Hand-over note: visit to a distributor who supplies machine builders

The customer wants a CNC router with its own stand. His machine builders add a guard, a board on the bed and their control cabinet, then sell it for wood, plastics and light aluminium work. He expects 300 a year. It sits in the middle of the price range: cost matters, but play in the axes loses repeat orders.

**Work**
- Travel 775 x 750 x 200 mm. Rapids 10 m/min in the plane and 3 m/min vertically.
- A sideways cut of 280 N at the collet, anywhere in the travel.
- 50 kg of stock on the bed. Work 120 mm thick must pass under the head with an 18 mm spoilboard fitted.
- A 6 x 50 mm cutter, 30 mm out of the collet, must cut through an 18 mm sheet lying on that spoilboard.

**Must fit**
- The builders' spindle: 80 mm round, 5.6 kg, water-cooled, 2.2 kW, 24,000 rpm, ER20.
- Their cabinet, which stands beside the machine: 48 V DC for the axes, 24 V for sensors, 220 V three-phase for the spindle. All cables and both 8 mm coolant hoses must connect at one place.

**Room**
- 1.4 x 1.4 m of floor, with everything that moves past the frame included. No taller than 1.65 m. Bed between 800 and 950 mm high. No more than 110 kg.

**Use**
- Daily workshop duty in chips, dust and coolant spray. The head must not drop when power fails. A motor or sensor must be changeable without pulling new cable.

**Our side**
We are a small-batch machining and sheet-metal shop. We can't machine a metre-sized frame in one piece. Our tumbler takes only short pieces; long ones are deburred by hand.

---

**What has to move**

Floor space decides the layout. A table that covers 750 mm and travels 750 mm sweeps 1,500 mm, which is over the 1,400 allowed. So the work stands still and a gantry moves over it, on a frame 1,000 mm square.

A welded steel stand would need its rail seats machined after welding, and we can't do that at this size. I build the stand from anodised 40 mm T-slot profile in 6063-T6. The faces are fairly straight as bought, slot nuts leave room to adjust, and most pieces are just sawn, drilled and tapped. Two 40 x 80 side beams carry the guide rails, and five 40 x 40 slats between them form the bed, 860 mm above the floor. Fifty kilos over three slats is about 164 N each; 164 x 0.92 / 8 = 19 N m, or about 4 MPa on a section modulus of roughly 5 cm³. Eight mitred braces stiffen the legs.

**The gantry and its twist**

The worst cut comes with the head right down. The collet is then 252 mm below the middle of the beam, so 280 N gives 71 N m of twist. An 80 x 80 beam has slots 40 mm apart for the X rails. Size 20 carriages are 44 mm wide and don't fit side by side there, and four smaller ones would see 71 / 0.04 / 2 = 890 N each. An 80 x 120 beam lets the rails stand 80 mm apart and halves that to 440 N, plus 70 N of direct push. I take the taller beam, with size 20 profile rails and two narrow carriages on each. The beam sits on two 40 x 80 uprights, each between 12 mm milled plates, and its underside is 224 mm above the slats.

**Pushing it straight**

One Y screw under the bed would need a yoke around the slats. With the tool 395 mm off centre, the cut also racks the gantry with 111 N m. Carriages 140 mm apart would have to take that as 790 N sideways at front and rear. I use two screws instead, one outside each side beam, each with its own motor and home switch, so the gantry squares itself on homing.

Belts are cheaper. But a NEMA 23 stepper of 1.4 N m on a pulley that moves 60 mm per turn pushes only 1.4 x 2π / 0.06 = 147 N, so every axis would need a reducer. A ball screw of 10 mm lead, coupled in line, gives 0.9 x 2π x 1.4 / 0.01 = 790 N holding and about 400 N at rapid speed. The cut itself takes 0.50 N m. With friction I estimate 0.67, against about 1.05 from the motor at cutting feeds. Servos would add cost and encoder cables for force I don't need.

Rapids of 10 m/min are 1,000 rpm. Taken as a 17 mm steel core, freely supported over 920 mm, the 20 mm screw whirls at about 2,400 rpm.

X and both Y drives share everything but the screw's length. A matched pair of 7002 angular-contact bearings fixes the motor end, and a 6002 floats at the other. These supports are bought as a set, and 10 mm spacer plates adapt their holes to the slots. The nut has 0.8 mm of float each way in its housing until its flange is tightened, so profile tolerances don't bend the screw. Polyurethane buffers stand about 5 to 7 mm past the limits of travel.

**Getting the collet down to the board**

The slide plate is 132 mm long and moves 200 mm, so the Z body is 350 mm long. I hang it low: its bottom plate is 160 mm above the slats and the collet comes down to 31.5 mm. A cutter 30 mm out then reaches 1.5 mm above the slats, well into the spoilboard. The body is a ribbed extrusion with two size 15 rails. At its lowest screws the cut gives at most 280 x 0.2035 = 57 N m, or 14 MPa, if the slide plate takes no share.

The Z screw is 12 mm with a 4 mm lead. The slide weighs 86 N and turns that screw with 86 x 0.004 x 0.9 / 2π = 0.05 N m. Motor detent, seals and bearing preload should hold about 0.1 N m. A 10 mm lead would give 0.12 N m, more than that. Shaking and wear can eat the margin while a hand is under the cutter, so the Z motor has a spring-applied brake of 1 N m, which 24 V from the cabinet releases only while the 48 V is on. The Z motor stands in line on top; folding it down beside the screw would save height that I don't need.

A two-piece clamp grips the spindle. It stands on a tram plate that pivots on a dowel, and two small eccentric cams tilt that plate by up to half a degree each way, to square the spindle to the bed from side to side.

**Leads that follow two axes**

Spindle cable, two hoses and the leads of the Z motor and Z switch run through two drag chains, one behind the beam and one outside the right side beam; the X leads join them in the second. Their inner bars snap off for laying cables. The outer wall of the Y chain tray is the connector panel: sealed sockets in front under a hood, hose unions behind them over drain holes. Each motor and switch has its own plug, so either is changed without opening a chain. The plugs of the two Y switches lie near the rear ends of the side beams, the left one in a clip behind the bed. Earth leads run from the tray to the spindle clamp, with toothed washers to bite through the anodising.

**How each family is made**

At 300 a year plates don't justify castings. They are milled from 6061-T6, with holes reachable from the faces or an edge. Trays and hood are 3 mm 5052 sheet, laser-cut and folded. The two trays are too long for the tumbler, so their edges are brushed. The shelf and strip that carry the chains' moving ends stick out far and may be leaned on, so they are 4 mm S355. The beam's end caps, in ABS, are the only moulded pieces that aren't bought from a catalogue.

**Putting it together**

Slats slide between the side beams with their end screws started. Legs, ties, stretchers and braces follow. Once the stand is square, the end screws are tightened through key holes, before the Y rails go on. Then come uprights, beam and X rails. Each X or Y screw is built on the bench with its supports. Its nut is run up to the fixed bearings and tightened there. The Z unit, head, trays and chains follow, and cables are laid last. A leg's top screw can be reached later through the end hole of the Y rail.

**Against the brief**

- Travel 775 x 750 x 200 mm: met. The tool covers only about 645 mm of the bed's depth, because it also reaches 100 mm past the front edge. That comes from hanging the head in front of the beam; the customer must say if it is enough, or the bed must reach 100 mm further forward.
- Rapids: 167 and 50 mm/s, met by calculation: X and Y ask about 0.3 N m of 0.7 at 1,000 rpm, and Z lifts its 86 N with 0.06, plus about 0.1 for drag, at 750 rpm; to be tested under load.
- 280 N cut: met for thrust, and by calculation for the strength of the Z body (14 MPa, or some 42 beside a hole, against about 70 in fatigue); the whole head is to be tested. Stiffness is the weak spot. I estimate up to 0.10 mm of movement at the tool from the head and another 0.10 mm from the beam's twist, so accurate work needs a light last pass. The customer hasn't yet said how much he allows; for less, beam and Z body must be stiffer.
- Play in the axes: not shown. Rails and fixed bearings are preloaded, but no preload or backlash is specified for the ball nuts; that must go into their order.
- 50 kg of stock: met; even all of it on the middle of one slat gives 491 x 0.92 / 4 = 113 N m, or 23 MPa, against a yield of at least 170.
- Work 120 mm thick: met, with 160 - 18 = 142 mm free.
- Short cutter through an 18 mm sheet: met, with a 6 mm collet in place of the 12 mm one fitted; the nut is still 12 mm above the sheet. A cutter more than 31 mm out can reach the slats, so the controller's lower limit must allow for tool length.
- Spindle, supplies and single connection place: met, by the clamp's 80 mm bore and one wall with six sockets and two hose unions.
- Floor: 1,260 mm wide before plugs are fitted and 1,240 mm deep over the full travel, met.
- Height 1,518 mm to the top of the Z motor, and bed at 860 mm: met.
- Mass: about 85 kg estimated from profile lengths and catalogue masses. With every plate, sheet, cable and screw it may come to 95 to 100 kg. 100 is too near 110 for an estimate, so this isn't settled: all pieces must be added up before release, and the machine weighed.
- Head held without power: met by calculation, to be tested. The brake holds 1 N m against the slide's 0.05 N m, where friction alone would hold about 0.1. It costs two more cores through both chains and a motor 50 mm taller, which leaves 132 mm of height.
- Chips and spray: sealed bearings, wipers and IP67 sockets, but no bellows over screws or rails. Plain axis motors and their plugs have no rating against spray, so all four are of a kind sealed to IP65. They are drawn 78 mm long, and 128 mm with the brake; the makers' lengths and the price have still to be checked. Life in dust and spray is to be tested, and covers for screws and rails have still to be worked out.
- Motor or sensor change: met. The Y switches' own leads are less than 0.3 m long and end near the rear of the side beams; the cables from there on stay put. With the plugs at the front of the Y tray, the left lead would run through the clips behind the bed, and a new switch would mean laying it again.
- Price: not costed; the parts list must be priced at 300 a year.

design.py (build123d, millimetres) builds the pieces and their assembly, and ends with product, the parts list, where each made piece names the folder of its shop programs. Part 1 of 3:

FILE: design.py
"""Moving-gantry CNC router, travel 775 x 750 x 200, on a stand of 40-series T-slot profile."""
import math

from build123d import *


# ---------------------------------------------------------------- screws and holes
PITCH = {3: 0.5, 4: 0.7, 5: 0.8, 6: 1.0, 8: 1.25}
TAP_DRILL = {3: 2.5, 4: 3.3, 5: 4.2, 6: 5.0, 8: 6.8}
CLEARANCE = {3: 3.4, 4: 4.5, 5: 5.5, 6: 6.6, 8: 9.0}
COUNTERBORE = {3: 6.5, 4: 7.5, 5: 9.5, 6: 11.0, 8: 15.0}
SINK = {3: 3.2, 4: 4.5, 5: 5.5, 6: 4.5, 8: 5.0}  # depth of a head's seat; M6 and M8 are button heads
CAP_HEAD = {3: (5.5, 2.5), 4: (7, 3), 5: (8.5, 4), 6: (10, 5)}  # ISO 4762: head, key
BUTTON_HEAD = {5: (9.5, 2.75, 3), 6: (10.5, 3.3, 4), 8: (14, 4.4, 5)}  # ISO 7380: head, height, key
FLAT_HEAD = 11.2  # ISO 10642 M5
THREAD_DEPTH = {3: 11, 4: 12, 5: 11, 6: 15, 8: 20}  # blind threads
CLINCH_HOLE = 6.4  # self-clinching nut M5
DOWEL, DOWEL_HOLE, DOWEL_DRILL = (5, 14), 5.01, 4.8  # ISO 2338 m6; the hole is reamed to the middle of H7
PIN_HOLE = 4.98  # reamed for a dowel that is pressed in
LEAD_IN, EDGE_BREAK = 0.5, 0.3
PLATE = 12

# ---------------------------------------------------------------- 40-series profile, slot 8
CELL = 40
SLOT_MOUTH, SLOT_LIP, SLOT_WIDTH, SLOT_KNEE, SLOT_DEPTH, SLOT_FLOOR = 8.2, 4.3, 20.4, 8, 12.5, 11.4
PROFILE_CORNER, CORNER_VOID, CORNER_VOID_AT = 2, 5.6, 4.9
VOID_TIP, VOID_FLAT = 17.5, 12.5  # the diamond between two cells
KEY_HOLE = 7.5  # lets a hexagon key reach an end screw
JOINT_PLATE, JOINT_TAB = (37, 19, 2), (7.8, 4)  # in the slot under each end screw's head

# ---------------------------------------------------------------- stand and bed
FRAME = 1000
POST = (FRAME - CELL) / 2  # legs, side beams and Y rails from the middle
SPAN = FRAME - 2 * CELL
FOOT_HEIGHT, FOOT_BASE, FOOT_STEM_IN, FOOT_THREAD = 70, 58, 30, 40
LEG_LENGTH, STRETCHER_UP, TIE_UP = 750, 185, 610
LEG_TOP = FOOT_HEIGHT + LEG_LENGTH
SIDE_TOP = LEG_TOP + 2 * CELL
SLATS = [-POST + k * POST / 2 for k in range(5)]
BRACE_LENGTH, BRACE_GRIP = 300, 9
BRACE_REACH = (BRACE_LENGTH - CELL) / math.sqrt(2)  # from the corner to the middle of a mitre

# ---------------------------------------------------------------- HIWIN HG profile rails and narrow carriages
RAIL_PITCH, GUIDE_PLAY = 60, 0.05
HG20 = dict(width=20, height=17.5, screw=5, hole=6, seat=9, body=(50.5, 44), top=30, skirt=4.6, holes=(36, 32), cap=10, scraper=3.5, nipple=11, port=(6, 0.75))
HG15 = dict(width=15, height=15, screw=4, hole=4.5, seat=9.7, body=(39.4, 34), top=28, skirt=4.3, holes=(26, 26), cap=9, scraper=2, nipple=5.5, port=(4, 0.7))
PORT_DROP, PORT_DEPTH = 6.5, 6  # a grease nipple's thread in an end cap
Y_RAIL, X_RAIL, Z_RAIL = 1000, 1020, 348
Y_CARRIAGES, X_CARRIAGES, Z_CARRIAGES = 140, 120, 68  # centre distance on one rail
X_RAILS, Z_RAILS = 80, 100
Y_TRAVEL, X_TRAVEL, Z_TRAVEL = (-515, 235), (-395, 380), (-122, 78)  # from one screw support to the other
Z_PULL_OFF = 2  # from where the Z switch trips back to the top of the travel

# ---------------------------------------------------------------- gantry
GANTRY_Y = 131
FOOT_PLATE = (46, 190)
UPRIGHT_LENGTH = 130
BEAM_PLATE_OUT, BEAM_PLATE_IN, BEAM_PLATE_WIDTH, BEAM_SCREWS = 30, 72, 76, (35, 60)
BEAM_LENGTH, END_PLATE = 1026, 2
PEG, PEG_GRIP, PEG_LENGTH, PEG_WALL, PEG_TAPER, PEG_HOLE = 7.1, 3, 7, 1.3, 0.3, 7  # behind the end plates, pressed into the beam's cores
GUSSET, GUSSET_WIDTH, GUSSET_WALL, GUSSET_RIB, GUSSET_HOLE, GUSSET_CORNER = 40, 38, 5, 4, 22, 1.5
FOOT_PLATE_Z = SIDE_TOP + HG20["top"]
BEAM_Z = FOOT_PLATE_Z + 2 * PLATE + UPRIGHT_LENGTH + 1.5 * CELL
X_PLATE = (170, 126)

# ---------------------------------------------------------------- NEMA 23 stepper and its coupling
MOTOR, MOTOR_LENGTH, MOTOR_FLANGE, MOTOR_HOLES, MOTOR_SPIGOT = 57, 78, 5, 47.14, 38.1
MOTOR_SHAFT, MOTOR_SHAFT_LENGTH, MOTOR_OUTLET = 8, 21, 68
MOTOR_PLUG, MOTOR_PLUG_IN, MOTOR_PLUG_OUT, MOTOR_SOCKET = (11, 8), 4, 7, 4
MOTOR_SEAT, MOTOR_SEAT_DEPTH, COUPLING_HOLE = 38.2, 3, 27
COUPLING, COUPLING_LENGTH = 25, 30
BRAKE_LENGTH = 50  # on the Z motor's far end

# ---------------------------------------------------------------- X and Y drives: SFU2010 screws with 15 mm journals
X_DRIVE, Y_DRIVE = 1024, 1000  # over the two spacers
SCREW, LEAD, JOURNAL, STUB = 20, 10, 15, 12
SPACER, CENTRE_HEIGHT, BLOCK_WIDTH, BLOCK_HEIGHT, BLOCK_CROWN, BLOCK_HOLES = 10, 28, 70, 48, 40, 54
SCREW_HEIGHT = SPACER + CENTRE_HEIGHT
BEARING = (JOURNAL, 32, 9)  # 7002 and 6002
SLEEVE, SLEEVE_LENGTH, SLEEVE_BORE, SLEEVE_CHAMFER, SLEEVE_HOLE = 20, 12, 15.1, 0.3, 21
SEAL, SEAL_ROOM = (SLEEVE, 26, 4), 5  # runs on a sleeve on each side of the fixed bearings
LOCK_NUT, LOCK_NUT_CORNERS, LOCK_NUT_LENGTH = 22, 26.5, 10
SPANNER_HOLE = 35  # passes a 22 socket, 33 across, to the lock nut before coupling and motor go on
SCREW_FLATS, SCREW_FLATS_AT = (17, 10), 44  # hold the screw while its lock nuts are tightened
MOUNT_LENGTH, MOUNT_OVERHANG, MOUNT_BLOCK, MOUNT_WAIST, MOUNT_NECK = 100, 10, 32, 42, 60
MOUNT_FLANGE, MOUNT_HEIGHT, MOUNT_WALL, MOUNT_RIB, MOUNT_WINDOW, MOUNT_CORNER = 10, 58, 35, 12, 39, 5.5
MOUNT_SCREWS, MOUNT_GRIP, MOUNT_FLOOR = (82, 50), 26.5, 10
COVER, COVER_SPIGOT, COVER_HOLES = 6, 3, 30
COVER_GAP = 0.5  # more than two bearings (0.24) and their seat (0.1) can be short
MOUNT_SPACER, MOUNT_SPACER_SCREWS = 82, (56, 16)
END_SPACER, END_SPACER_CHAMFER, END_SPACER_SCREWS = (60, 80), 10, 40
END_BLOCK, END_BLOCK_SHOULDER, END_BLOCK_GRIP, END_BLOCK_WALL, END_BLOCK_CROSS_HOLES = 22, 38, 31.5, 5, (10, 27)
SCREW_END, FAR_BEARING, STUB_END, STUB_LENGTH, COUPLING_GAP = 2, 24, 25, 30, 9
NUT = dict(screw=SCREW, body=36, length=57, flange=58, flats=44, thick=10, circle=47, bolt=6, angles=(0, 45, 135, 180, 225, 315))
NUT_FLOAT, WASHER = 0.8, (5.3, 10, 1)  # each way: the nut finds its screw before its flange is tightened
HOUSING, HOUSING_UNDER, HOUSING_OVER, HOUSING_CHAMFER, HOUSING_SCREWS = (45, 62), 23, 22, 11, (28, 48)
BRACKET_WIDTH, BRACKET_REACH, BRACKET_SCREWS = 60, 76, (-22, 0, 22)
BRACKET_RELIEF = 0.25  # its dowelled end stays behind the X plate's face, so that the Z body seats on the plate alone
BRACKET_DOWELS = (-11, 11)  # carry the thrust's moment, 60 N m at stall
DOG_SINK = 3  # a steel head that passes 1 over the home switch, which senses to 2
SWITCH_TRIP = 10  # from a home switch's middle to where it trips
BUFFER, BUFFER_STUD, MOUNT_BUFFER_AT = (12.5, 15), (5, 8), (27.5, 16)
END_BUFFER, END_BUFFER_STUD, END_BUFFER_AT = (10, 20), (4, 10), (8, 5.5)  # in the end spacer's inner edge

# ---------------------------------------------------------------- Z unit: SFU1204 screw; heights from the body's lower end
Z_BODY, Z_RIB, Z_RIB_HEIGHT = 120, 16, 24
Z_BODY_LENGTH, Z_BODY_DROP = 350, 114
Z_BODY_SCREWS, Z_BODY_ROWS, Z_CHANNEL = 48, (65, 97, 145), (11, 5.5)
Z_END_PLATE, Z_END_DEPTH, Z_END_SCREWS = 10, 74, ((-50, 12), (-12, 6), (12, 6), (50, 12))
Z_SCREW, Z_LEAD, Z_STUB, Z_SCREW_OUT = 12, 4, 6, 44
Z_BEARING = (8, 22, 7)  # 708 and 608
Z_BLOCK, Z_BLOCK_HEIGHT, Z_BLOCK_AT, Z_COVER, Z_COVER_HOLES = 30, 24, 305, 5, 21
Z_SLEEVE, Z_SLEEVE_HOLE, Z_SEAL, Z_SEAL_ROOM = (8.1, Z_SCREW, 5.5), 13, (Z_SCREW, 19, 3), 3.5
Z_BLOCK_FOOT, Z_BLOCK_SCREWS = (46, 10), (21, 35)
Z_BLOCK_SEAT, Z_BLOCK_FLOOR = (48, 46.2), 11.5  # milled with the rail seats, so that screw and rails are parallel
Z_JOURNAL, Z_STUB_LENGTH, Z_COUPLING_IN, Z_FLATS, Z_FLATS_AT = 29.5, 15, 2.5, (10, 8), 4
Z_RING, Z_PAD, Z_PADS = (16, 30, 3), (10, 3), 80  # buffers at the top and the bottom
Z_NUT = dict(screw=Z_SCREW, body=22, length=35, flange=42, flats=30, thick=8, circle=32, bolt=4, angles=(45, 135, 225, 315))
Z_NUT_FLOAT = 0.25  # each way, as much as the flange's holes give: the nut finds its screw before its flange is tightened
Z_HOUSING, Z_HOUSING_SCREWS = (44, 34, 30), (35, 16)
SLIDE, SLIDE_THICK, SLIDE_AT, SLIDE_CHANNEL = (144, 132), 20, 192, (46, 9)
Z_SWITCH_AT, Z_SWITCH_OUT, Z_SWITCH_LENGTH, Z_SWITCH_SEAT = (28, 312), 13, 40, 12  # 13 or more from metal at its side
Z_DOG, Z_DOG_GAP, Z_DOG_SCREWS, Z_DOG_THREAD = (8, 20), 1, 10, 8  # it covers the switch from the trip point to past the buffer
TRAM_HEIGHT, TRAM_SCREWS, TRAM_HOLE, TRAM_SEAT = 43, (130, 30), 6.2, 10.5
CAM, CAM_THICK, CAM_AT, CAM_UP = 22, PLATE, 37, 43.5
CAM_THROW, CAM_BORE, CAM_PIN, CAM_PINS = 0.5, 5.1, 2.5, 16
TRAM_PIN = (DOWEL[0], 18)  # stands in the tram plate's edge under each cam
SPINDLE, SPINDLE_LENGTH, SPINDLE_NOSE, SPINDLE_DROP = 80, 191, (66, 18), 110
SPINDLE_PLUG, SPINDLE_PORTS = (-12, 16), ((12, 24), (26, 8))
COLLET_FACE, COLLET_LENGTH, COLLET_BORE, COLLET_THREAD, COLLET_NUT, SHAFT_END = -54, 31.5, 12, 25, (34, 19), 8  # ER20, DIN 6499
CLAMP_OUT, CLAMP_WIDTH, CLAMP_FOOT, CLAMP_GAP = 53, 108, (118, 10), 2
CLAMP_EAR, CLAMP_EAR_FROM, CLAMP_NOSE, CLAMP_NOSE_WIDTH = 25, 41, 49, 38
CLAMP_SCREWS, CLAMP_FOOT_SCREWS = (94, 29), (94, 24)
CLAMP_EARTH, CLAMP_EARTH_TURN = (46, 26), 125

# ---------------------------------------------------------------- drag chains 25 x 50, R85, and their sheet metal
LINK, LINK_HEIGHT, LINK_WIDTH, LINK_INSIDE, LINK_CHEEK, LINK_PIN, LINK_BAR = 46, 36, 66, 50, 4, 10, (22, 3)
UPPER_LINKS, BENT_PINS = 4, 7
LOWER_LINKS = {"x": 5, "y": 6}  # each gives 92 of travel away from the bend
LINKS = {axis: lower + BENT_PINS - 1 + UPPER_LINKS for axis, lower in LOWER_LINKS.items()}
LINK_BEND = 180 / BENT_PINS
CHAIN_RADIUS = 85  # where the links stop; the runs lie 30 more than twice this apart, so that the bend is never forced
LINK_STUD, LINK_STUD_AT, LINK_CATCH = 5, 11.5, (12, 2)
LINK_STOP = 2 * math.degrees(math.asin(LINK / 2 / CHAIN_RADIUS))
CHAIN_RISE = LINK * sum(math.sin(math.radians(k * LINK_BEND)) for k in range(BENT_PINS))
CHAIN_LAG = {axis: LINK * (lower - UPPER_LINKS) for axis, lower in LOWER_LINKS.items()}  # the lower run is so much longer than the upper
CHAIN_END, CHAIN_END_SCREW, CHAIN_END_SCREWS, CHAIN_END_FLOOR, CHAIN_LIFT = 44, 33, 34, 3, 18.5
LAYER, CABLE_CLAMP, CABLE_TURN, EARTH_LEAD = 7, 6, 45, 3.6
CABLE_ARCH = 54  # lifts the leads between slide and strip, as slack for the bottom of Z
LANES = {  # place across the chain, layer, diameter
    "spindle": (-19, 0, 8), "z": (-10, 0, 6), "x": (-2.5, 0, 6), "coolant out": (6.5, 0, 8), "coolant in": (16.5, 0, 8),
    "earth": (-14, LAYER, EARTH_LEAD), "z switch": (-6, LAYER, 2.5), "x switch": (2, LAYER, 2.5)}
BUNDLE = {"spindle": (4.7, 150), "coolant out": (4.7, 270), "coolant in": (4.7, 30), "z": (8.2, 210), "earth": (7.3, 90), "z switch": (9.1, 112)}  # radius, angle in a clip
X_CHAIN_BACK, X_CHAIN_PIN, X_TRAY_DROP = 102, -24, 22
Y_CHAIN_X, Y_CHAIN_PIN = 618, 38
SHEET, BEND_RADIUS, SHEET_CORNER = 3, 4, 4
ARM_SHEET, ARM_RADIUS = 4, 8
X_TRAY, X_TRAY_WIDTH, X_TRAY_WALL, X_TRAY_LIP, X_TRAY_SCREWS = (-430, 420), 106, 36, 14, range(-385, 381, 255)
Y_TRAY, Y_TRAY_WIDTH, Y_TRAY_WALL, Y_TRAY_SCREWS = (-246, 454), 222, 36, range(-229, 438, 133)
Y_TRAY_RIB, Y_TRAY_RIB_END = 30, 200  # both ends are folded down as brackets
BEND_RELIEF = SHEET + BEND_RADIUS + 1  # a bend stops so far short of the flange across it
DRAIN, DRAINS = 6, [(x, y) for x in (176, 190, 204) for y in (-50, -14)]  # under the hose unions
HOOD_X, HOOD_END, HOOD_FOOT, HOOD_GAP, HOOD_SCREWS, HOOD_SCREW_OUT, HOOD_FLAP_FROM = 103, -66, 26, 0.5, (-196, -96), 17, 8
SHELF_LENGTH, SHELF, SHELF_FLANGE, SHELF_SCREWS = 170, (-15, 29), 56, (24, 46)
STRIP, STRIP_LENGTH, STRIP_FLANGE, STRIP_SCREWS, STRIP_SCREW_DROP = (-25, 25), 218, 44, (-12, 12), 24
STRIP_NOTCH = (10, 72)  # lets the last link swing down at the left end of X
STRIP_ARM, STRIP_ARM_AT, STRIP_CLIP, STRIP_EARTH = (118, 30), 76, 66, 109  # carries the head's cables over the X screw
SOCKET_UP, SOCKET_PLAY, SOCKET_THREAD, SOCKET_BACK = 21, 0.3, 10, 22
SOCKETS = {  # place along the tray, thread
    "switches": (-221, 16), "y left": (-195, 16), "y right": (-169, 16), "spindle": (-140, 20), "z": (-111, 16), "x": (-85, 16),
    "coolant out": (-28, 16), "coolant in": (-1, 16)}
TRAY_EARTHS, LOCK_WASHER, LUG, LUG_BARREL, LUG_REACH = [(151, -126), (151, -86)], 0.6, 0.8, 5.6, 16
X_TRAY_EARTH, X_TRAY_CLIP = 220, 9  # from the middle and from the tray's end
CLIPS, CLIP, BUNDLE_CLIP, CLIP_BAND = (-358, -240, 0, 380), (9, 12), (23, 20), (12, 2)  # bore and reach; the small ones on the back of the rear slat, where the first grips the left Y switch's plug
PLUG, PLUG_LENGTH, PLUG_IN, CONNECTOR_LENGTH = 10, 26, 6, 44  # M8 sensor plugs

# ---------------------------------------------------------------- faces and hole patterns; a place's z points out of the metal
X, Y, Z = Vector(1, 0, 0), Vector(0, 1, 0), Vector(0, 0, 1)
STANDING = (Align.CENTER, Align.CENTER, Align.MIN)
HANGING = (Align.CENTER, Align.CENTER, Align.MAX)


def at(point, out=Z, along=None):
    return Plane(point, x_dir=along or (Y if abs(out.X) > 0.9 else X), z_dir=out).location


def grid(across, along, x=0, y=0):
    return [(x + i * across / 2, y + j * along / 2) for i in (-1, 1) for j in (-1, 1)]


def top(points, z):
    return [at((x, y, z)) for x, y in points]


def under(points, z=0):
    return [at((x, y, z), -Z) for x, y in points]


def rail_holes(length):
    count = int((length - 20) // RAIL_PITCH) + 1
    return [(k - (count - 1) / 2) * RAIL_PITCH for k in range(count)]


def bolt_circle(nut):
    return [(nut["circle"] / 2 * math.cos(math.radians(a)), nut["circle"] / 2 * math.sin(math.radians(a))) for a in nut["angles"]]


BRACE_HOLES = [at((0, BRACE_REACH, 0), X) * Pos(0, 0, BRACE_GRIP), at((BRACE_REACH, 0, 0), Y) * Pos(0, 0, BRACE_GRIP)]
BRACE_ASKEW = Rot(0, 0, 45) * Pos(-BRACE_REACH / 2, -BRACE_REACH / 2, 0)  # from the corner that it braces to its own axes
UPRIGHT_CORES = [(0, -CELL / 2), (0, CELL / 2)]
PEGS = grid(CELL, 2 * CELL)
PEG_HOLES = top(PEGS, BEAM_LENGTH / 2) + under(PEGS, -BEAM_LENGTH / 2)
FOOT_PLATE_HOLES = top([p for j in (-1, 1) for p in grid(*HG20["holes"][::-1], y=j * Y_CARRIAGES / 2)], PLATE)
BEAM_PLATE_HOLES = under([(x, j * CELL / 2) for x in BEAM_SCREWS for j in (-1, 1)])
GUSSET_OUTLINE = [(0, 0), (GUSSET, 0), (GUSSET, GUSSET_WALL), (GUSSET_WALL, GUSSET), (0, GUSSET)]
GUSSET_HOLES = [at((0, GUSSET_HOLE, GUSSET_WALL)), at((0, GUSSET_WALL, GUSSET_HOLE), Y)]
X_PLATE_HOLES = top([p for x, y in grid(X_CARRIAGES, X_RAILS) for p in grid(*HG20["holes"], x, y)], PLATE)
MOUNT_POINTS = [(-x, j * BLOCK_HOLES / 2) for x in MOUNT_SCREWS for j in (-1, 1)]
MOUNT_SPACER_HOLES = top([(-x, j * CELL / 2) for x in MOUNT_SPACER_SCREWS for j in (-1, 1)], SPACER)
END_SPACER_HOLES = top(grid(END_SPACER_SCREWS, CELL), SPACER)
END_BLOCK_POINTS = [(0, -BLOCK_HOLES / 2), (0, BLOCK_HOLES / 2)]
MOUNT_BUFFER_HOLE = at((-MOUNT_LENGTH, *MOUNT_BUFFER_AT), -X)
MOTOR_FACE, COVER_FACE = at((0, 0, CENTRE_HEIGHT), X), at((-MOUNT_LENGTH, 0, CENTRE_HEIGHT), -X)  # of a motor mount
END_COVER_FACE = at((-END_BLOCK / 2, 0, CENTRE_HEIGHT), -X)
MOTOR_PATTERN, COVER_PATTERN = [top(grid(pitch, pitch), 0) for pitch in (MOTOR_HOLES, COVER_HOLES)]
END_BUFFER_HOLE = at((END_SPACER[0] / 2, *END_BUFFER_AT), X)
BRACKET_NUT_HOLES = under(grid(*HOUSING_SCREWS))
BRACKET_DOWEL_HOLES = under([(x, -BRACKET_REACH) for x in BRACKET_DOWELS])
BRACKET_DOG_HOLE = under([(0, CELL / 2)])
BRACKET_END_HOLES = top([(x, -BRACKET_REACH) for x in BRACKET_SCREWS], PLATE)
Z_BODY_POINTS = [(i * Z_BODY_SCREWS / 2, y) for i in (-1, 1) for y in Z_BODY_ROWS]
Z_BODY_END_HOLES = [at((x, y, z), out) for y, out in ((0, -Y), (Z_BODY_LENGTH, Y)) for x, z in Z_END_SCREWS]
SLIDE_HOLES = top([p for x, y in grid(Z_RAILS, Z_CARRIAGES) for p in grid(*HG15["holes"], x, y)], SLIDE_THICK)
TRAM_Y = (TRAM_HEIGHT - SLIDE[1]) / 2
CAM_Y = TRAM_Y + CAM_UP
TRAM_PIVOT = at((0, TRAM_Y, SLIDE_THICK))  # on the slide plate
TRAM_PIN_HOLES = [at((i * CAM_AT, TRAM_HEIGHT / 2, PLATE / 2), Y) for i in (-1, 1)]
Z_DOG_LENGTH = Z_RIB_HEIGHT + HG15["top"] - Z_SWITCH_OUT - Z_DOG_GAP
Z_DOG_AT = (Z_SWITCH_AT[0], Z_SWITCH_AT[1] - SLIDE_AT - Z_TRAVEL[1] - Z_PULL_OFF - Z_DOG[1] / 2)  # on the slide plate
Z_DOG_HOLES = top([(0, j * Z_DOG_SCREWS / 2) for j in (-1, 1)], 0)
SLIDE_DOG_HOLES = [Pos(*Z_DOG_AT, SLIDE_THICK) * hole for hole in Z_DOG_HOLES]
CAM_PIN_HOLES = top([(0, j * CAM_PINS / 2) for j in (-1, 1)], CAM_THICK)
CLAMP_HOLES = [at((x, -CLAMP_EAR, z), -Y) for x, z in grid(*CLAMP_SCREWS)]
X_CHAIN_FIXED = X_CHAIN_PIN + CHAIN_LAG["x"]
Y_CHAIN_FIXED = GANTRY_Y + Y_CHAIN_PIN - CHAIN_LAG["y"]
STRIP_Z = BEAM_Z - X_TRAY_DROP + CHAIN_RISE  # upper faces of the strip and the shelf
SHELF_Z = LEG_TOP + CHAIN_RISE
STRIP_HOLE_Y = round(STRIP_Z - STRIP_SCREW_DROP - BEAM_Z + Z_BODY_DROP, 1)
X_PLATE_FRONT = CELL + HG20["top"] + PLATE  # from the beam's middle
HOOD_HEIGHT = Y_TRAY_WALL + HOOD_GAP + SHEET
HOOD_NUTS = [(-HOOD_SCREW_OUT, y) for y in HOOD_SCREWS]
HOOD_HOLES = under([(HOOD_X + x, y) for x, y in HOOD_NUTS], -SHEET)  # in the tray
X_TRAY_CLIP_AT = (X_TRAY[1] - X_TRAY_CLIP, X_CHAIN_BACK - CELL - BUNDLE_CLIP[1])
X_TRAY_EARTH_AT = (X_TRAY_EARTH, X_CHAIN_BACK - CELL - LANES["earth"][0])
SHELF_EARTH_AT = (Y_CHAIN_X - FRAME / 2 - 2 * CABLE_TURN - LANES["earth"][0], sum(SHELF) / 2)
STRIP_CLIP_AT, STRIP_EARTH_AT = (STRIP_CLIP, STRIP_ARM_AT), (STRIP_EARTH, STRIP_ARM_AT)
X_TRAY_NUTS = [(X_CHAIN_FIXED + CHAIN_END_SCREW, X_CHAIN_BACK - CELL + j * CHAIN_END_SCREWS / 2) for j in (-1, 1)] + [X_TRAY_EARTH_AT, X_TRAY_CLIP_AT]
Y_TRAY_NUTS = [(Y_CHAIN_X - SPAN / 2 + i * CHAIN_END_SCREWS / 2, Y_CHAIN_FIXED - CHAIN_END_SCREW) for i in (-1, 1)] + TRAY_EARTHS
SHELF_NUTS = [(Y_CHAIN_X - FRAME / 2 + i * CHAIN_END_SCREWS / 2, Y_CHAIN_PIN - CHAIN_END_SCREW) for i in (-1, 1)] + [SHELF_EARTH_AT]
STRIP_NUTS = [(X_CHAIN_PIN + CHAIN_END_SCREW, X_PLATE_FRONT + X_CHAIN_BACK + j * CHAIN_END_SCREWS / 2) for j in (-1, 1)] + [STRIP_CLIP_AT, STRIP_EARTH_AT]
X_TRAY_HOLES = [at((x, SHEET, X_TRAY_DROP), Y) for x in X_TRAY_SCREWS]
Y_TRAY_HOLES = under([(CELL / 2, y) for y in Y_TRAY_SCREWS], -SHEET)
SHELF_HOLES = [at((ARM_SHEET, CELL / 2, -drop), X) for drop in SHELF_SCREWS]
STRIP_HOLES = [at((x, ARM_SHEET, -STRIP_SCREW_DROP), Y) for x in STRIP_SCREWS]
SOCKET_HOLES = {name: at((Y_TRAY_WIDTH, y, SOCKET_UP), X) for name, (y, _) in SOCKETS.items()}


# ---------------------------------------------------------------- features
def drill(places, d, depth):
    with Locations(*places):
        Cylinder(d / 2, depth, align=HANGING, mode=Mode.SUBTRACT)


def tap(places, m, depth=None):
    """A thread at its major diameter, and the tap drill three pitches deeper."""
    depth = depth or THREAD_DEPTH[m]
    drill(places, m, depth)
    drill(places, TAP_DRILL[m], depth + 3 * PITCH[m])


def counterbore(places, m, thick, sink=None):
    drill(places, CLEARANCE[m], thick)
    drill(places, COUNTERBORE[m], sink or SINK[m])


def ream(places, d=DOWEL_HOLE):
    """A blind hole for half a dowel."""
    drill(places, d, DOWEL[1] / 2 + 0.5)
    drill(places, DOWEL_DRILL, DOWEL[1] / 2 + 2.5)


def countersink(places, thick, d=CLEARANCE[5]):
    drill(places, d, thick)
    with Locations(*places):
        Cone(0, FLAT_HEAD / 2, FLAT_HEAD / 2, align=HANGING, mode=Mode.SUBTRACT)


def seat(place, d, depth):
    """A bored seat with its lead-in."""
    drill([place], d, depth)
    with Locations(place):
        Cone(d / 2 - LEAD_IN, d / 2 + LEAD_IN, 2 * LEAD_IN, align=HANGING, mode=Mode.SUBTRACT)


def turned(steps, start=0, mode=Mode.ADD):
    """Cylinders (diameter, length) one after the other along z."""
    for d, length in steps:
        with Locations((0, 0, start)):
            Cylinder(d / 2, length, align=STANDING, mode=mode)
        start += length


def hexagon(flats, z=0):
    with BuildSketch(Plane.XY.offset(z)) as sketch:
        RegularPolygon(flats / 2, 6, major_radius=False)
    return sketch.sketch


def cells(count):
    return [(k - (count - 1) / 2) * CELL for k in range(count)]


def slotted_outline(nx, ny):
    """The outside of a profile of nx by ny cells, with its T-slots."""
    half = [(SLOT_MOUTH / 2, 1), (SLOT_MOUTH / 2, -SLOT_LIP), (SLOT_WIDTH / 2, -SLOT_LIP), (SLOT_WIDTH / 2, -SLOT_KNEE), (SLOT_FLOOR / 2, -SLOT_DEPTH)]
    with BuildSketch() as sketch:
        RectangleRounded(nx * CELL, ny * CELL, PROFILE_CORNER)
        for turn, count, deep in ((0, nx, ny), (90, ny, nx), (180, nx, ny), (270, ny, nx)):
            with Locations(*[Rot(0, 0, turn) * Pos(x, deep * CELL / 2) for x in cells(count)]):
                Polygon(*[(-x, y) for x, y in half], *half[::-1], align=None, mode=Mode.SUBTRACT)
    return sketch.sketch


def profile(nx, ny):
    """The extruded section: cores for M8, corner voids, diamonds between the cells, and ports for M5 where webs cross."""
    knee = VOID_TIP - VOID_FLAT
    diamond = [(VOID_TIP, 0), (knee, VOID_FLAT), (-knee, VOID_FLAT), (-VOID_TIP, 0), (-knee, -VOID_FLAT), (knee, -VOID_FLAT)]
    voids = [Pos(x, y) for x in cells(nx) for y in cells(ny - 1)] + [Pos(x, y) * Rot(0, 0, 90) for x in cells(nx - 1) for y in cells(ny)]
    ports = [(x, y) for x in cells(nx - 1) for y in cells(ny - 1)]
    outline = slotted_outline(nx, ny)
    with BuildSketch() as sketch:
        add(outline)
        with GridLocations(CELL, CELL, nx, ny):
            Circle(TAP_DRILL[8] / 2, mode=Mode.SUBTRACT)
        with Locations(*grid(nx * CELL - 2 * CORNER_VOID_AT, ny * CELL - 2 * CORNER_VOID_AT)):
            Circle(CORNER_VOID / 2, mode=Mode.SUBTRACT)
        if voids:
            with Locations(*voids):
                Polygon(*diamond, align=None, mode=Mode.SUBTRACT)
        if ports:
            with Locations(*ports):
                Rectangle(2 * knee, 2 * knee)
                Circle(TAP_DRILL[5] / 2, mode=Mode.SUBTRACT)
    return sketch.sketch


def folded(path, thick=SHEET, radius=BEND_RADIUS):
    """The section of a sheet along its middle line, with round bends."""
    with BuildSketch() as sketch:
        with BuildLine():
            FilletPolyline(*path, radius=radius + thick / 2)
        trace(line_width=thick)
    return sketch.sketch


def round_corners(part, thick=SHEET, where=lambda middle: True):
    """The corners of the blank."""
    fillet(part.edges().filter_by(GeomType.LINE).filter_by(lambda edge: abs(edge.length - thick) < 0.001 and where(edge.center())), SHEET_CORNER)


def deburr(ends):
    """Sawn ends that lie open to the hand."""
    chamfer([edge for face in ends for edge in face.edges()], EDGE_BREAK)


def brush(part):
    """The cut edges of a sheet that is too long for the tumbler."""
    def square(edge):
        first, second = [face.normal_at(edge @ 0.5) for face in part.faces() if edge in face.edges()]
        return abs(first.dot(second)) < 0.01
    chamfer([edge for edge in part.edges() if abs(edge.length - SHEET) > 0.001 and square(edge)], EDGE_BREAK)


def spanner_flats(d, flats, z):
    across, length = flats
    with Locations((0, 0, z)), GridLocations(0, across + d, 1, 2):
        Box(d, d, length, align=STANDING, mode=Mode.SUBTRACT)


# ---------------------------------------------------------------- stand and bed
def make_leg():
    with BuildPart() as part:
        extrude(profile(1, 1), LEG_LENGTH)
        drill([at((0, 0, LEG_LENGTH))], 8, THREAD_DEPTH[8])
        drill([at((0, 0, 0), -Z)], 8, FOOT_THREAD)
        deburr(part.faces().group_by(Axis.Z)[0])
        drill([at((CELL / 2, 0, STRETCHER_UP), X), at((0, CELL / 2, TIE_UP), Y)], KEY_HOLE, CELL)
    return part.part


def make_cross_member():
    """Bed slat, stretcher and side tie."""
    with BuildPart() as part:
        extrude(profile(1, 1), SPAN / 2, both=True)
        drill([at((0, 0, k * SPAN / 2), Z * k) for k in (-1, 1)], 8, THREAD_DEPTH[8])
    return part.part


def make_brace():
    """Along x, with the long side toward +y."""
    with BuildPart() as part:
        extrude(Plane.YZ * profile(1, 1), BRACE_LENGTH / 2, both=True)
        with BuildSketch():
            Polygon((BRACE_LENGTH / 2 + 1, CELL / 2 + 1), (-BRACE_LENGTH / 2 - 1, CELL / 2 + 1), (0, (CELL - BRACE_LENGTH) / 2), align=None)
        extrude(amount=CELL, both=True, mode=Mode.INTERSECT)
        mitres = part.faces().filter_by(lambda face: abs(face.normal_at().X) > 0.5)
        chamfer(mitres.edges().filter_by(lambda edge: max(abs(edge.center().Y), abs(edge.center().Z)) > CELL / 2 - 1), EDGE_BREAK)
        holes = [BRACE_ASKEW * hole for hole in BRACE_HOLES]
        drill(holes, CLEARANCE[6], CELL)
        drill([hole * Pos(0, 0, CELL) for hole in holes], COUNTERBORE[6], CELL)
    return part.part


def make_side_beam():
    with BuildPart() as part:
        extrude(profile(1, 2), FRAME / 2, both=True)
        deburr(part.faces().filter_by(Axis.Z))
        drill([at((CELL / 2, -CELL / 2, z), X) for z in SLATS], KEY_HOLE, CELL)
        drill([at((0, CELL, k * POST), Y) for k in (-1, 1)], KEY_HOLE, 2 * CELL)
    return part.part


# ---------------------------------------------------------------- gantry
def make_upright():
    with BuildPart() as part:
        extrude(profile(1, 2), UPRIGHT_LENGTH)
        drill(top(UPRIGHT_CORES, UPRIGHT_LENGTH) + under(UPRIGHT_CORES), 8, THREAD_DEPTH[8])
    return part.part


def make_gantry_beam():
    with BuildPart() as part:
        extrude(profile(2, 3), BEAM_LENGTH / 2, both=True)
        drill(PEG_HOLES, PEG_HOLE, PEG_LENGTH + 2)
    return part.part


def make_beam_end_plate():
    """A plain push-in cap of the beam's own outline; it shuts the hollows and leaves the slots open."""
    with BuildPart() as part:
        extrude(slotted_outline(2, 3), END_PLATE)
        with Locations(*PEGS):
            Cylinder(PEG / 2, PEG_GRIP, align=HANGING)
        with Locations(*under(PEGS, -PEG_GRIP)):
            Cone(PEG / 2, PEG / 2 - PEG_TAPER, PEG_LENGTH - PEG_GRIP, align=STANDING)
        with Locations(*under(PEGS)):
            Cone(PEG / 2 - PEG_WALL, PEG / 2 - PEG_WALL + PEG_LENGTH * math.tan(math.radians(1)), PEG_LENGTH, align=STANDING, mode=Mode.SUBTRACT)
    return part.part


def make_foot_plate():
    with BuildPart() as part:
        Box(*FOOT_PLATE, PLATE, align=STANDING)
        counterbore(FOOT_PLATE_HOLES, 5, PLATE)
        counterbore(under(UPRIGHT_CORES), 8, PLATE)
        drill(top([(0, j * (CELL + GUSSET_HOLE)) for j in (-1, 1)], PLATE), 6, PLATE)
        tap([at((-FOOT_PLATE[0] / 2, y, PLATE / 2), -X) for y in BRACKET_SCREWS], 5)
        ream([at((-FOOT_PLATE[0] / 2, y, PLATE / 2), -X) for y in BRACKET_DOWELS])
    return part.part


def make_beam_plate():
    with BuildPart() as part:
        with Locations(((BEAM_PLATE_IN - BEAM_PLATE_OUT) / 2, 0)):
            Box(BEAM_PLATE_IN + BEAM_PLATE_OUT, BEAM_PLATE_WIDTH, PLATE, align=STANDING)
        counterbore(top(UPRIGHT_CORES, PLATE), 8, PLATE)
        counterbore(BEAM_PLATE_HOLES, 6, PLATE)
    return part.part


def make_x_plate():
    with BuildPart() as part:
        Box(*X_PLATE, PLATE, align=STANDING)
        counterbore(X_PLATE_HOLES, 5, PLATE)
        drill(top([(x, y - Z_BODY_DROP) for x, y in Z_BODY_POINTS], PLATE), 5, PLATE)
        tap([at((x, X_PLATE[1] / 2, PLATE / 2), Y) for x in BRACKET_SCREWS], 5)
        ream([at((x, X_PLATE[1] / 2, PLATE / 2), Y) for x in BRACKET_DOWELS])
    return part.part


# ---------------------------------------------------------------- X and Y drives: x along the screw, z away from the beam
def make_mount_spacer():
    with BuildPart() as part:
        with Locations((-MOUNT_SPACER / 2, 0)):
            Box(MOUNT_SPACER, BLOCK_WIDTH, SPACER, align=STANDING)
        counterbore(MOUNT_SPACER_HOLES, 6, SPACER)
        drill(top([(x + MOUNT_OVERHANG, y) for x, y in MOUNT_POINTS], SPACER), 6, SPACER)
    return part.part


def make_end_spacer():
    with BuildPart() as part:
        Box(*END_SPACER, SPACER, align=STANDING)
        chamfer(part.edges().filter_by(Axis.Z), END_SPACER_CHAMFER)
        counterbore(END_SPACER_HOLES, 6, SPACER)
        drill(top(END_BLOCK_POINTS, SPACER), 6, SPACER)
        tap([END_BUFFER_HOLE], END_BUFFER_STUD[0])
    return part.part


def make_bearing_sleeve(bore=SLEEVE_BORE, d=SLEEVE, length=SLEEVE_LENGTH):
    with BuildPart() as part:
        turned([(d, length)])
        turned([(bore, length)], mode=Mode.SUBTRACT)
        chamfer(part.edges().filter_by(GeomType.CIRCLE), SLEEVE_CHAMFER)
    return part.part


def make_nut_housing():
    """Along z from the nut's flange; its foot faces -y. DIN 69051 nut, 36 body on a 47 circle; M5 screws in its 6.6 holes let it float."""
    length, width = HOUSING
    with BuildPart() as part:
        with BuildSketch() as section:
            with Locations((0, (HOUSING_OVER - HOUSING_UNDER) / 2)):
                Rectangle(width, HOUSING_OVER + HOUSING_UNDER)
            chamfer(section.vertices().group_by(Axis.Y)[-1], HOUSING_CHAMFER)
        extrude(amount=-length)
        seat(Location(), NUT["body"] + 2 * NUT_FLOAT, length)
        tap(top(bolt_circle(NUT), 0), 5)
        tap([at((x, -HOUSING_UNDER, z), -Y) for z, x in grid(*HOUSING_SCREWS, -length / 2)], 5)
    return part.part


def make_nut_bracket():
    with BuildPart() as part:
        with Locations((0, HOUSING[1] / 2)):
            Box(BRACKET_WIDTH, HOUSING[1] / 2 + BRACKET_REACH + PLATE / 2 - BRACKET_RELIEF, PLATE, align=(Align.CENTER, Align.MAX, Align.MIN))
        counterbore(BRACKET_NUT_HOLES + BRACKET_END_HOLES, 5, PLATE)
        ream(BRACKET_DOWEL_HOLES)
        drill(BRACKET_DOG_HOLE, 5, PLATE)
        drill(BRACKET_DOG_HOLE, COUNTERBORE[5], DOG_SINK)
    return part.part


# ---------------------------------------------------------------- Z unit: y up the axis, z toward the spindle
def z_body_section(rib_height=Z_RIB_HEIGHT):
    """A floor with three channels for screw heads, and a rib under each rail."""
    with BuildSketch() as sketch:
        Rectangle(Z_BODY, PLATE, align=(Align.CENTER, Align.MIN))
        with GridLocations(Z_RAILS, 0, 2, 1):
            Rectangle(Z_RIB, rib_height, align=(Align.CENTER, Align.MIN))
        with Locations((0, PLATE)), GridLocations(Z_BODY_SCREWS / 2, 0, 3, 1):
            Rectangle(*Z_CHANNEL, align=(Align.CENTER, Align.MAX), mode=Mode.SUBTRACT)
    return sketch.sketch


def make_z_body():
    with BuildPart() as part:
        extrude(Plane.XZ * z_body_section(), -Z_BODY_LENGTH)
        with Locations((0, Z_BLOCK_AT, Z_BLOCK_FLOOR)):
            Box(*Z_BLOCK_SEAT, 1, align=STANDING, mode=Mode.SUBTRACT)
        drill(top(Z_BODY_POINTS, PLATE), CLEARANCE[5], PLATE)
        tap(top([(i * Z_RAILS / 2, Z_BODY_LENGTH / 2 + y) for i in (-1, 1) for y in rail_holes(Z_RAIL)], Z_RIB_HEIGHT), 4)
        drill(top(grid(*Z_BLOCK_SCREWS, y=Z_BLOCK_AT), PLATE), 4, PLATE)
        drill(top([(x, STRIP_HOLE_Y) for x in STRIP_SCREWS], PLATE), 5, PLATE)
        drill(top([Z_SWITCH_AT], PLATE), Z_SWITCH_SEAT, Z_CHANNEL[1])
        drill(top([Z_SWITCH_AT], PLATE), 8, PLATE)  # M8 x 1
        tap(Z_BODY_END_HOLES, 5)
    return part.part


def make_z_top_plate():
    """y runs forward from the body's back; NEMA 23 seat."""
    with BuildPart() as part:
        Box(Z_BODY, Z_END_DEPTH, Z_END_PLATE, align=(Align.CENTER, Align.MIN, Align.MIN))
        counterbore(top(Z_END_SCREWS, Z_END_PLATE), 5, Z_END_PLATE)
        seat(at((0, Z_SCREW_OUT, Z_END_PLATE)), MOTOR_SEAT, MOTOR_SEAT_DEPTH)
        drill(top([(0, Z_SCREW_OUT)], Z_END_PLATE), COUPLING_HOLE, Z_END_PLATE)
        drill(top(grid(MOTOR_HOLES, MOTOR_HOLES, y=Z_SCREW_OUT), Z_END_PLATE), 4, Z_END_PLATE)
    return part.part


def make_z_bottom_plate():
    with BuildPart() as part:
        Box(Z_BODY, Z_END_DEPTH, Z_END_PLATE, align=(Align.CENTER, Align.MIN, Align.MIN))
        counterbore(under(Z_END_SCREWS), 5, Z_END_PLATE)
        seat(at((0, Z_SCREW_OUT, Z_END_PLATE)), Z_BEARING[1], Z_BEARING[2] + 1)
        drill(top([(0, Z_SCREW_OUT)], Z_END_PLATE), Z_SCREW, Z_END_PLATE)
    return part.part


def make_z_bearing_block():
    """Its two bearings stand just proud of the bore, so that the cover clamps them."""
    rise, mouth = Z_SCREW_OUT - Z_BLOCK_FLOOR, Z_COVER + COVER_GAP - Z_BLOCK_HEIGHT / 2
    with BuildPart() as part:
        Box(Z_BLOCK, *Z_BLOCK_FOOT, align=STANDING)
        with Locations((0, mouth, 0)):
            Box(Z_BLOCK, Z_BLOCK_HEIGHT / 2 - mouth, rise + Z_BLOCK / 2, align=(Align.CENTER, Align.MIN, Align.MIN))
        lower = at((0, mouth, rise), -Y)
        seat(lower, Z_BEARING[1], 2 * Z_BEARING[2] - COVER_GAP)
        seat(lower * Pos(0, 0, COVER_GAP - 2 * Z_BEARING[2]), Z_SEAL[1], Z_SEAL_ROOM)
        drill([lower], Z_SLEEVE_HOLE, Z_BLOCK_HEIGHT)
        tap([lower * Pos(p) for p in grid(Z_COVER_HOLES, Z_COVER_HOLES)], 3)
        drill(top(grid(*Z_BLOCK_SCREWS), Z_BLOCK_FOOT[1]), CLEARANCE[4], Z_BLOCK_FOOT[1])
    return part.part


def make_z_bearing_cover():
    with BuildPart() as part:
        Box(Z_BLOCK, Z_BLOCK, Z_COVER, align=STANDING)
        seat(at((0, 0, 0), -Z), Z_SEAL[1], Z_SEAL_ROOM)
        drill(top([(0, 0)], Z_COVER), Z_SLEEVE_HOLE, Z_COVER)
        counterbore(top(grid(Z_COVER_HOLES, Z_COVER_HOLES), Z_COVER), 3, Z_COVER)
    return part.part

def make_z_nut_housing():
    """Along z from the nut's flange; its foot faces +y."""
    with BuildPart() as part:
        Box(*Z_HOUSING, align=HANGING)
        seat(Location(), Z_NUT["body"] + 2 * Z_NUT_FLOAT, Z_HOUSING[2])
        tap(top(bolt_circle(Z_NUT), 0), Z_NUT["bolt"], 10)
        tap([at((x, Z_HOUSING[1] / 2, z), Y) for x, z in grid(*Z_HOUSING_SCREWS, y=-Z_HOUSING[2] / 2)], 4, 11)
    return part.part


def make_slide_plate():
    with BuildPart() as part:
        Box(*SLIDE, SLIDE_THICK, align=STANDING)
        Box(SLIDE_CHANNEL[0], SLIDE[1], SLIDE_CHANNEL[1], align=STANDING, mode=Mode.SUBTRACT)  # passes over the bearing block
        counterbore(SLIDE_HOLES + SLIDE_DOG_HOLES + top(grid(*Z_HOUSING_SCREWS), SLIDE_THICK), 4, SLIDE_THICK)
        tap(top(grid(*TRAM_SCREWS, y=TRAM_Y) + [(i * (CAM_AT - CAM_THROW), CAM_Y) for i in (-1, 1)], SLIDE_THICK), 5)
        ream([TRAM_PIVOT], PIN_HOLE)
        drill([TRAM_PIVOT], DOWEL_DRILL, SLIDE_THICK)
    return part.part


def make_z_dog():
    """The Z switch's steel target; it hangs from the back of the slide plate."""
    with BuildPart() as part:
        Box(*Z_DOG, Z_DOG_LENGTH, align=HANGING)
        tap(Z_DOG_HOLES, 4, Z_DOG_THREAD)
    return part.part


def make_tram_plate():
    """It hangs on a dowel in its middle, and each cam presses one side down by its pin; its wide holes let it tilt half a degree each way."""
    with BuildPart() as part:
        Box(SLIDE[0], TRAM_HEIGHT, PLATE, align=STANDING)
        ream(under([(0, 0)]))
        ream(TRAM_PIN_HOLES, PIN_HOLE)
        drill(top(grid(*TRAM_SCREWS), PLATE), TRAM_HOLE, PLATE)
        drill(top(grid(*TRAM_SCREWS), PLATE), TRAM_SEAT, SINK[5])
        counterbore(under(grid(*CLAMP_FOOT_SCREWS)), 6, PLATE)
    return part.part


def make_tram_cam():
    """Turned from the side by a pin spanner about its off-centre screw; so small a throw locks itself."""
    with BuildPart() as part:
        turned([(CAM, CAM_THICK)])
        chamfer(part.edges().filter_by(GeomType.CIRCLE), LEAD_IN)
        countersink(top([(CAM_THROW, 0)], CAM_THICK), CAM_THICK, CAM_BORE)
        drill(CAM_PIN_HOLES, CAM_PIN, CAM_THICK)
    return part.part


def make_clamp_base():
    """About the spindle's axis; its foot faces +y."""
    with BuildPart() as part:
        with BuildSketch():
            with Locations((0, CLAMP_OUT)):
                Rectangle(CLAMP_WIDTH, CLAMP_OUT - CLAMP_GAP / 2, align=(Align.CENTER, Align.MAX))
                Rectangle(*CLAMP_FOOT, align=(Align.CENTER, Align.MAX))
            Circle(SPINDLE / 2, mode=Mode.SUBTRACT)
        extrude(amount=TRAM_HEIGHT / 2, both=True)
        tap([at((x, CLAMP_GAP / 2, z), -Y) for x, z in grid(*CLAMP_SCREWS)], 5)
        tap([at((x, CLAMP_OUT, z), Y) for x, z in grid(*CLAMP_FOOT_SCREWS)], 6)
        tap(top([CLAMP_EARTH], TRAM_HEIGHT / 2), 5)
    return part.part


def make_clamp_cap():
    half = [(CLAMP_WIDTH / 2, -CLAMP_GAP / 2), (CLAMP_WIDTH / 2, -CLAMP_EAR), (CLAMP_EAR_FROM, -CLAMP_EAR), (CLAMP_NOSE_WIDTH / 2, -CLAMP_NOSE)]
    with BuildPart() as part:
        with BuildSketch() as outline:
            Polygon(*[(-x, y) for x, y in half], *half[::-1], align=None)
            fillet([v for v in outline.vertices() if abs(abs(v.X) - CLAMP_EAR_FROM) < 0.01], 8.5)
            Circle(SPINDLE / 2, mode=Mode.SUBTRACT)
        extrude(amount=TRAM_HEIGHT / 2, both=True)
        drill(CLAMP_HOLES, CLEARANCE[5], CLAMP_EAR)
        drill([hole * Pos(0, 0, 2) for hole in CLAMP_HOLES], COUNTERBORE[5], SINK[5] + 2)
    return part.part


# ---------------------------------------------------------------- sheet metal: the face that carries the chain is at z = 0
def make_x_tray():
    t = SHEET / 2
    section = folded([(t, X_TRAY_WALL), (t, -t), (X_TRAY_WIDTH - t, -t), (X_TRAY_WIDTH - t, X_TRAY_LIP)])
    with BuildPart() as part:
        extrude(Plane.YZ.offset(X_TRAY[0]) * section, X_TRAY[1] - X_TRAY[0], dir=X)
        round_corners(part)
        brush(part)
        drill(X_TRAY_HOLES, CLEARANCE[5], SHEET)
        drill(top(X_TRAY_NUTS, 0), CLINCH_HOLE, SHEET)
    return part.part


def make_y_tray():
    """Its outer wall is the machine's connector panel: sockets in front under the hood, hose unions behind them over the drains."""
    t, (front, rear) = SHEET / 2, Y_TRAY
    ribs = folded([(front + t, -Y_TRAY_RIB), (front + t, -t), (rear - t, -t), (rear - t, -Y_TRAY_RIB)])
    wall = folded([(Y_TRAY_RIB_END, -t), (Y_TRAY_WIDTH - t, -t), (Y_TRAY_WIDTH - t, Y_TRAY_WALL)])
    with BuildPart() as part:
        extrude(Plane.YZ * ribs, Y_TRAY_RIB_END, dir=X)
        extrude(Plane.XZ.offset(-front - BEND_RELIEF) * wall, rear - front - 2 * BEND_RELIEF, dir=Y)
        round_corners(part, where=lambda middle: abs(middle.Z) > Y_TRAY_RIB - 1)
        drill(top(DRAINS, 0), DRAIN, SHEET)
        brush(part)
        drill(Y_TRAY_HOLES + HOOD_HOLES, CLEARANCE[5], SHEET)
        drill(top(Y_TRAY_NUTS, 0), CLINCH_HOLE, SHEET)
        for name, (_, d) in SOCKETS.items():
            drill([SOCKET_HOLES[name]], d + SOCKET_PLAY, SHEET)
    return part.part


def make_socket_hood():
    """Keeps chips and coolant off the sockets' backs and the earth studs. Its top is at z = 0, its side wall at x = 0."""
    t, front, width = SHEET / 2, Y_TRAY[0], Y_TRAY_WIDTH - HOOD_X
    roof = folded([(-HOOD_FOOT, t - HOOD_HEIGHT), (t, t - HOOD_HEIGHT), (t, -t), (width, -t)])
    flap = folded([(front + t, SHEET - HOOD_HEIGHT), (front + t, -t), (front + BEND_RELIEF, -t)])
    with BuildPart() as part:
        extrude(Plane.XZ.offset(-front - BEND_RELIEF) * roof, HOOD_END - front - BEND_RELIEF, dir=Y)
        extrude(Plane.YZ.offset(HOOD_FLAP_FROM) * flap, width - HOOD_FLAP_FROM, dir=X)
        round_corners(part, where=lambda middle: middle.Z < SHEET + 1 - HOOD_HEIGHT or middle.Y > HOOD_END - 1)
        drill(under(HOOD_NUTS, -HOOD_HEIGHT), CLINCH_HOLE, SHEET)
    return part.part


def make_chain_shelf():
    t = ARM_SHEET / 2
    section = folded([(t, -SHELF_FLANGE), (t, -t), (SHELF_LENGTH, -t)], ARM_SHEET, ARM_RADIUS)
    with BuildPart() as part:
        extrude(Plane.XZ.offset(-SHELF[0]) * section, SHELF[1] - SHELF[0], dir=Y)
        round_corners(part, ARM_SHEET)
        drill(SHELF_HOLES, CLEARANCE[5], ARM_SHEET)
        drill(top(SHELF_NUTS, 0), CLINCH_HOLE, ARM_SHEET)
    return part.part


def make_chain_strip():
    t = ARM_SHEET / 2
    section = folded([(t, -STRIP_FLANGE), (t, -t), (STRIP_LENGTH, -t)], ARM_SHEET, ARM_RADIUS)
    with BuildPart() as part:
        extrude(Plane.YZ.offset(STRIP[0]) * section, STRIP[1] - STRIP[0], dir=X)
        with Locations((0, STRIP_ARM_AT)):
            Box(*STRIP_ARM, ARM_SHEET, align=(Align.MIN, Align.CENTER, Align.MAX))
        with Locations((STRIP[0], STRIP_LENGTH)):
            Box(*STRIP_NOTCH, ARM_SHEET, align=(Align.MIN, Align.MAX, Align.MAX), mode=Mode.SUBTRACT)
        round_corners(part, ARM_SHEET)
        drill(STRIP_HOLES, CLEARANCE[5], ARM_SHEET)
        drill(top(STRIP_NUTS, 0), CLINCH_HOLE, ARM_SHEET)
    return part.part


# ---------------------------------------------------------------- bought: guides
def rail_section(size, play=0.0):
    w, h = size["width"] / 2, size["height"]
    groove = w / 4
    half = [(w, 0), (w, 0.26 * h), (w - groove, 0.26 * h + groove), (w - groove, 0.54 * h), (w, 0.54 * h + groove), (w, h - groove), (w - groove, h)]
    with BuildSketch(Plane.YZ) as sketch:
        Polygon(*half, *[(-y, z) for y, z in half[::-1]], align=None)
        if play:
            offset(amount=play, kind=Kind.INTERSECTION)
    return sketch.sketch


def make_rail(size, length):
    with BuildPart() as part:
        extrude(rail_section(size), length / 2, both=True)
        holes = top([(x, 0) for x in rail_holes(length)], size["height"])
        drill(holes, size["hole"], size["height"])
        drill(holes, COUNTERBORE[size["screw"]], size["height"] - size["seat"])
    return part.part


def cap_screws(size):
    """The screws that hold scrapers and end caps to a carriage."""
    return [at((0, j * (size["body"][1] / 2 - 5), size["top"] / 2), X) for j in (-1, 1)]


def grease_port(size, aside=False):
    """In an end cap's face, or in its side."""
    if aside:
        return at((0, size["body"][1] / 2 - 0.3, size["top"] - PORT_DROP - 2), Y)
    return at((size["cap"] / 2, 0, size["top"] - PORT_DROP), X)


def make_carriage(size):
    """The steel body with its scrapers."""
    length, width = size["body"]
    reach = length / 2 + size["cap"]
    with BuildPart() as part:  # it runs on preloaded balls, drawn as a plain slide
        with Locations((0, 0, size["skirt"])):
            Box(length, width, size["top"] - size["skirt"], align=STANDING)
            with GridLocations(2 * reach + size["scraper"], 0, 2, 1):
                Box(size["scraper"], width - 2, size["top"] - size["skirt"] - 2, align=STANDING)
        with Locations(*cap_screws(size)):
            Cylinder(1.5, 2 * reach)
        heads = [Rot(0, 0, turn) * Pos(reach + size["scraper"], 0, 0) * screw for turn in (0, 180) for screw in cap_screws(size)]
        drill(heads, 5.5, 0.4)
        drill(heads, 2, 1.5)
        drill([at((reach + size["scraper"], 0, size["top"] - PORT_DROP), X)], size["port"][0] + 0.2, size["scraper"])
        with Locations((0, 0, size["top"])):
            Box(length, width / 3, 0.6, align=HANGING, mode=Mode.SUBTRACT)
        extrude(rail_section(size, GUIDE_PLAY), 2 * reach, both=True, mode=Mode.SUBTRACT)
        drill(top(grid(*size["holes"]), size["top"]), size["screw"], size["screw"] + 1)
    return part.part


def make_nipple(size):
    length = size["nipple"]
    with BuildPart() as part:
        extrude(hexagon(size["port"][0] + 1), 0.4 * length)
        Cylinder(size["port"][0] / 2, size["scraper"] + PORT_DEPTH, align=HANGING)
        turned([(0.36 * length, 0.25 * length), (0.5 * length, 0.35 * length)], 0.4 * length)
    return part.part


def make_end_cap(size, aside=False):
    with BuildPart() as part:
        with Locations((0, 0, size["skirt"])):
            Box(size["cap"], size["body"][1] - 0.6, size["top"] - size["skirt"] - 0.8, align=STANDING)
        with Locations(*cap_screws(size)):
            Cylinder(1.5, size["cap"], mode=Mode.SUBTRACT)
        extrude(rail_section(size, 0.3), size["cap"], both=True, mode=Mode.SUBTRACT)
        drill([grease_port(size, aside)], size["port"][0], PORT_DEPTH + 2.5)
    return part.part


# ---------------------------------------------------------------- bought: screw supports, x along the screw
def make_motor_mount():
    """The motor's face is at x = 0. NEMA 23 flange; BK15 centre height and hole spacing."""
    block_end = MOUNT_BLOCK - MOUNT_LENGTH
    with BuildPart() as part:
        with BuildSketch(Plane.XZ):
            Polygon((0, 0), (0, MOUNT_HEIGHT), (-MOUNT_FLANGE, MOUNT_HEIGHT), (-MOUNT_FLANGE, MOUNT_WALL + MOUNT_RIB), (-MOUNT_FLANGE - MOUNT_RIB, MOUNT_WALL), (-MOUNT_LENGTH, MOUNT_WALL), (-MOUNT_LENGTH, 0), align=None)
        extrude(amount=MOUNT_NECK / 2, both=True)
        with Locations((-(MOUNT_LENGTH + MOUNT_WAIST) / 2, 0)):
            Box(MOUNT_LENGTH - MOUNT_WAIST, BLOCK_WIDTH, MOUNT_WALL, align=STANDING)
        with Locations((MOUNT_BLOCK / 2 - MOUNT_LENGTH, 0)):
            Box(MOUNT_BLOCK, BLOCK_CROWN, BLOCK_HEIGHT, align=STANDING)
        with BuildSketch(Plane.XY.offset(MOUNT_FLOOR)):
            with Locations(((block_end - MOUNT_FLANGE) / 2, 0)):
                RectangleRounded(-block_end - MOUNT_FLANGE, MOUNT_WINDOW, MOUNT_CORNER)
        extrude(amount=MOUNT_HEIGHT, mode=Mode.SUBTRACT)
        counterbore(top(MOUNT_POINTS, MOUNT_WALL), 6, MOUNT_WALL, MOUNT_WALL - MOUNT_GRIP)
        seat(MOTOR_FACE, MOTOR_SEAT, MOTOR_SEAT_DEPTH)
        drill([MOTOR_FACE], SPANNER_HOLE, MOUNT_FLANGE + MOUNT_CORNER)
        tap([MOTOR_FACE * hole for hole in MOTOR_PATTERN], 4, MOUNT_FLANGE)
        seat(COVER_FACE, BEARING[1], COVER_SPIGOT + 2 * BEARING[2])
        seat(COVER_FACE * Pos(0, 0, -COVER_SPIGOT - 2 * BEARING[2]), SEAL[1], SEAL_ROOM)
        drill([COVER_FACE], SLEEVE_HOLE, MOUNT_BLOCK)
        tap([COVER_FACE * hole for hole in COVER_PATTERN], 3)
        tap([MOUNT_BUFFER_HOLE], BUFFER_STUD[0])
    return part.part


def make_bearing_cover():
    """On a motor mount its spigot clamps the outer rings and holds a seal, and the flange stays clear; on an end block the flange seats."""
    with BuildPart() as part:
        Box(BLOCK_CROWN - 1, BLOCK_CROWN - 1, COVER, align=STANDING)
        chamfer(part.edges().filter_by(Axis.Z), 1)
        Cylinder(BEARING[1] / 2 - 0.05, COVER_SPIGOT + COVER_GAP, align=HANGING)
        seat(at((0, 0, -COVER_SPIGOT - COVER_GAP), -Z), SEAL[1], SEAL_ROOM)
        drill(top([(0, 0)], COVER), SLEEVE_HOLE, 2 * COVER)
        counterbore(top(grid(COVER_HOLES, COVER_HOLES), COVER), 3, COVER)
    return part.part
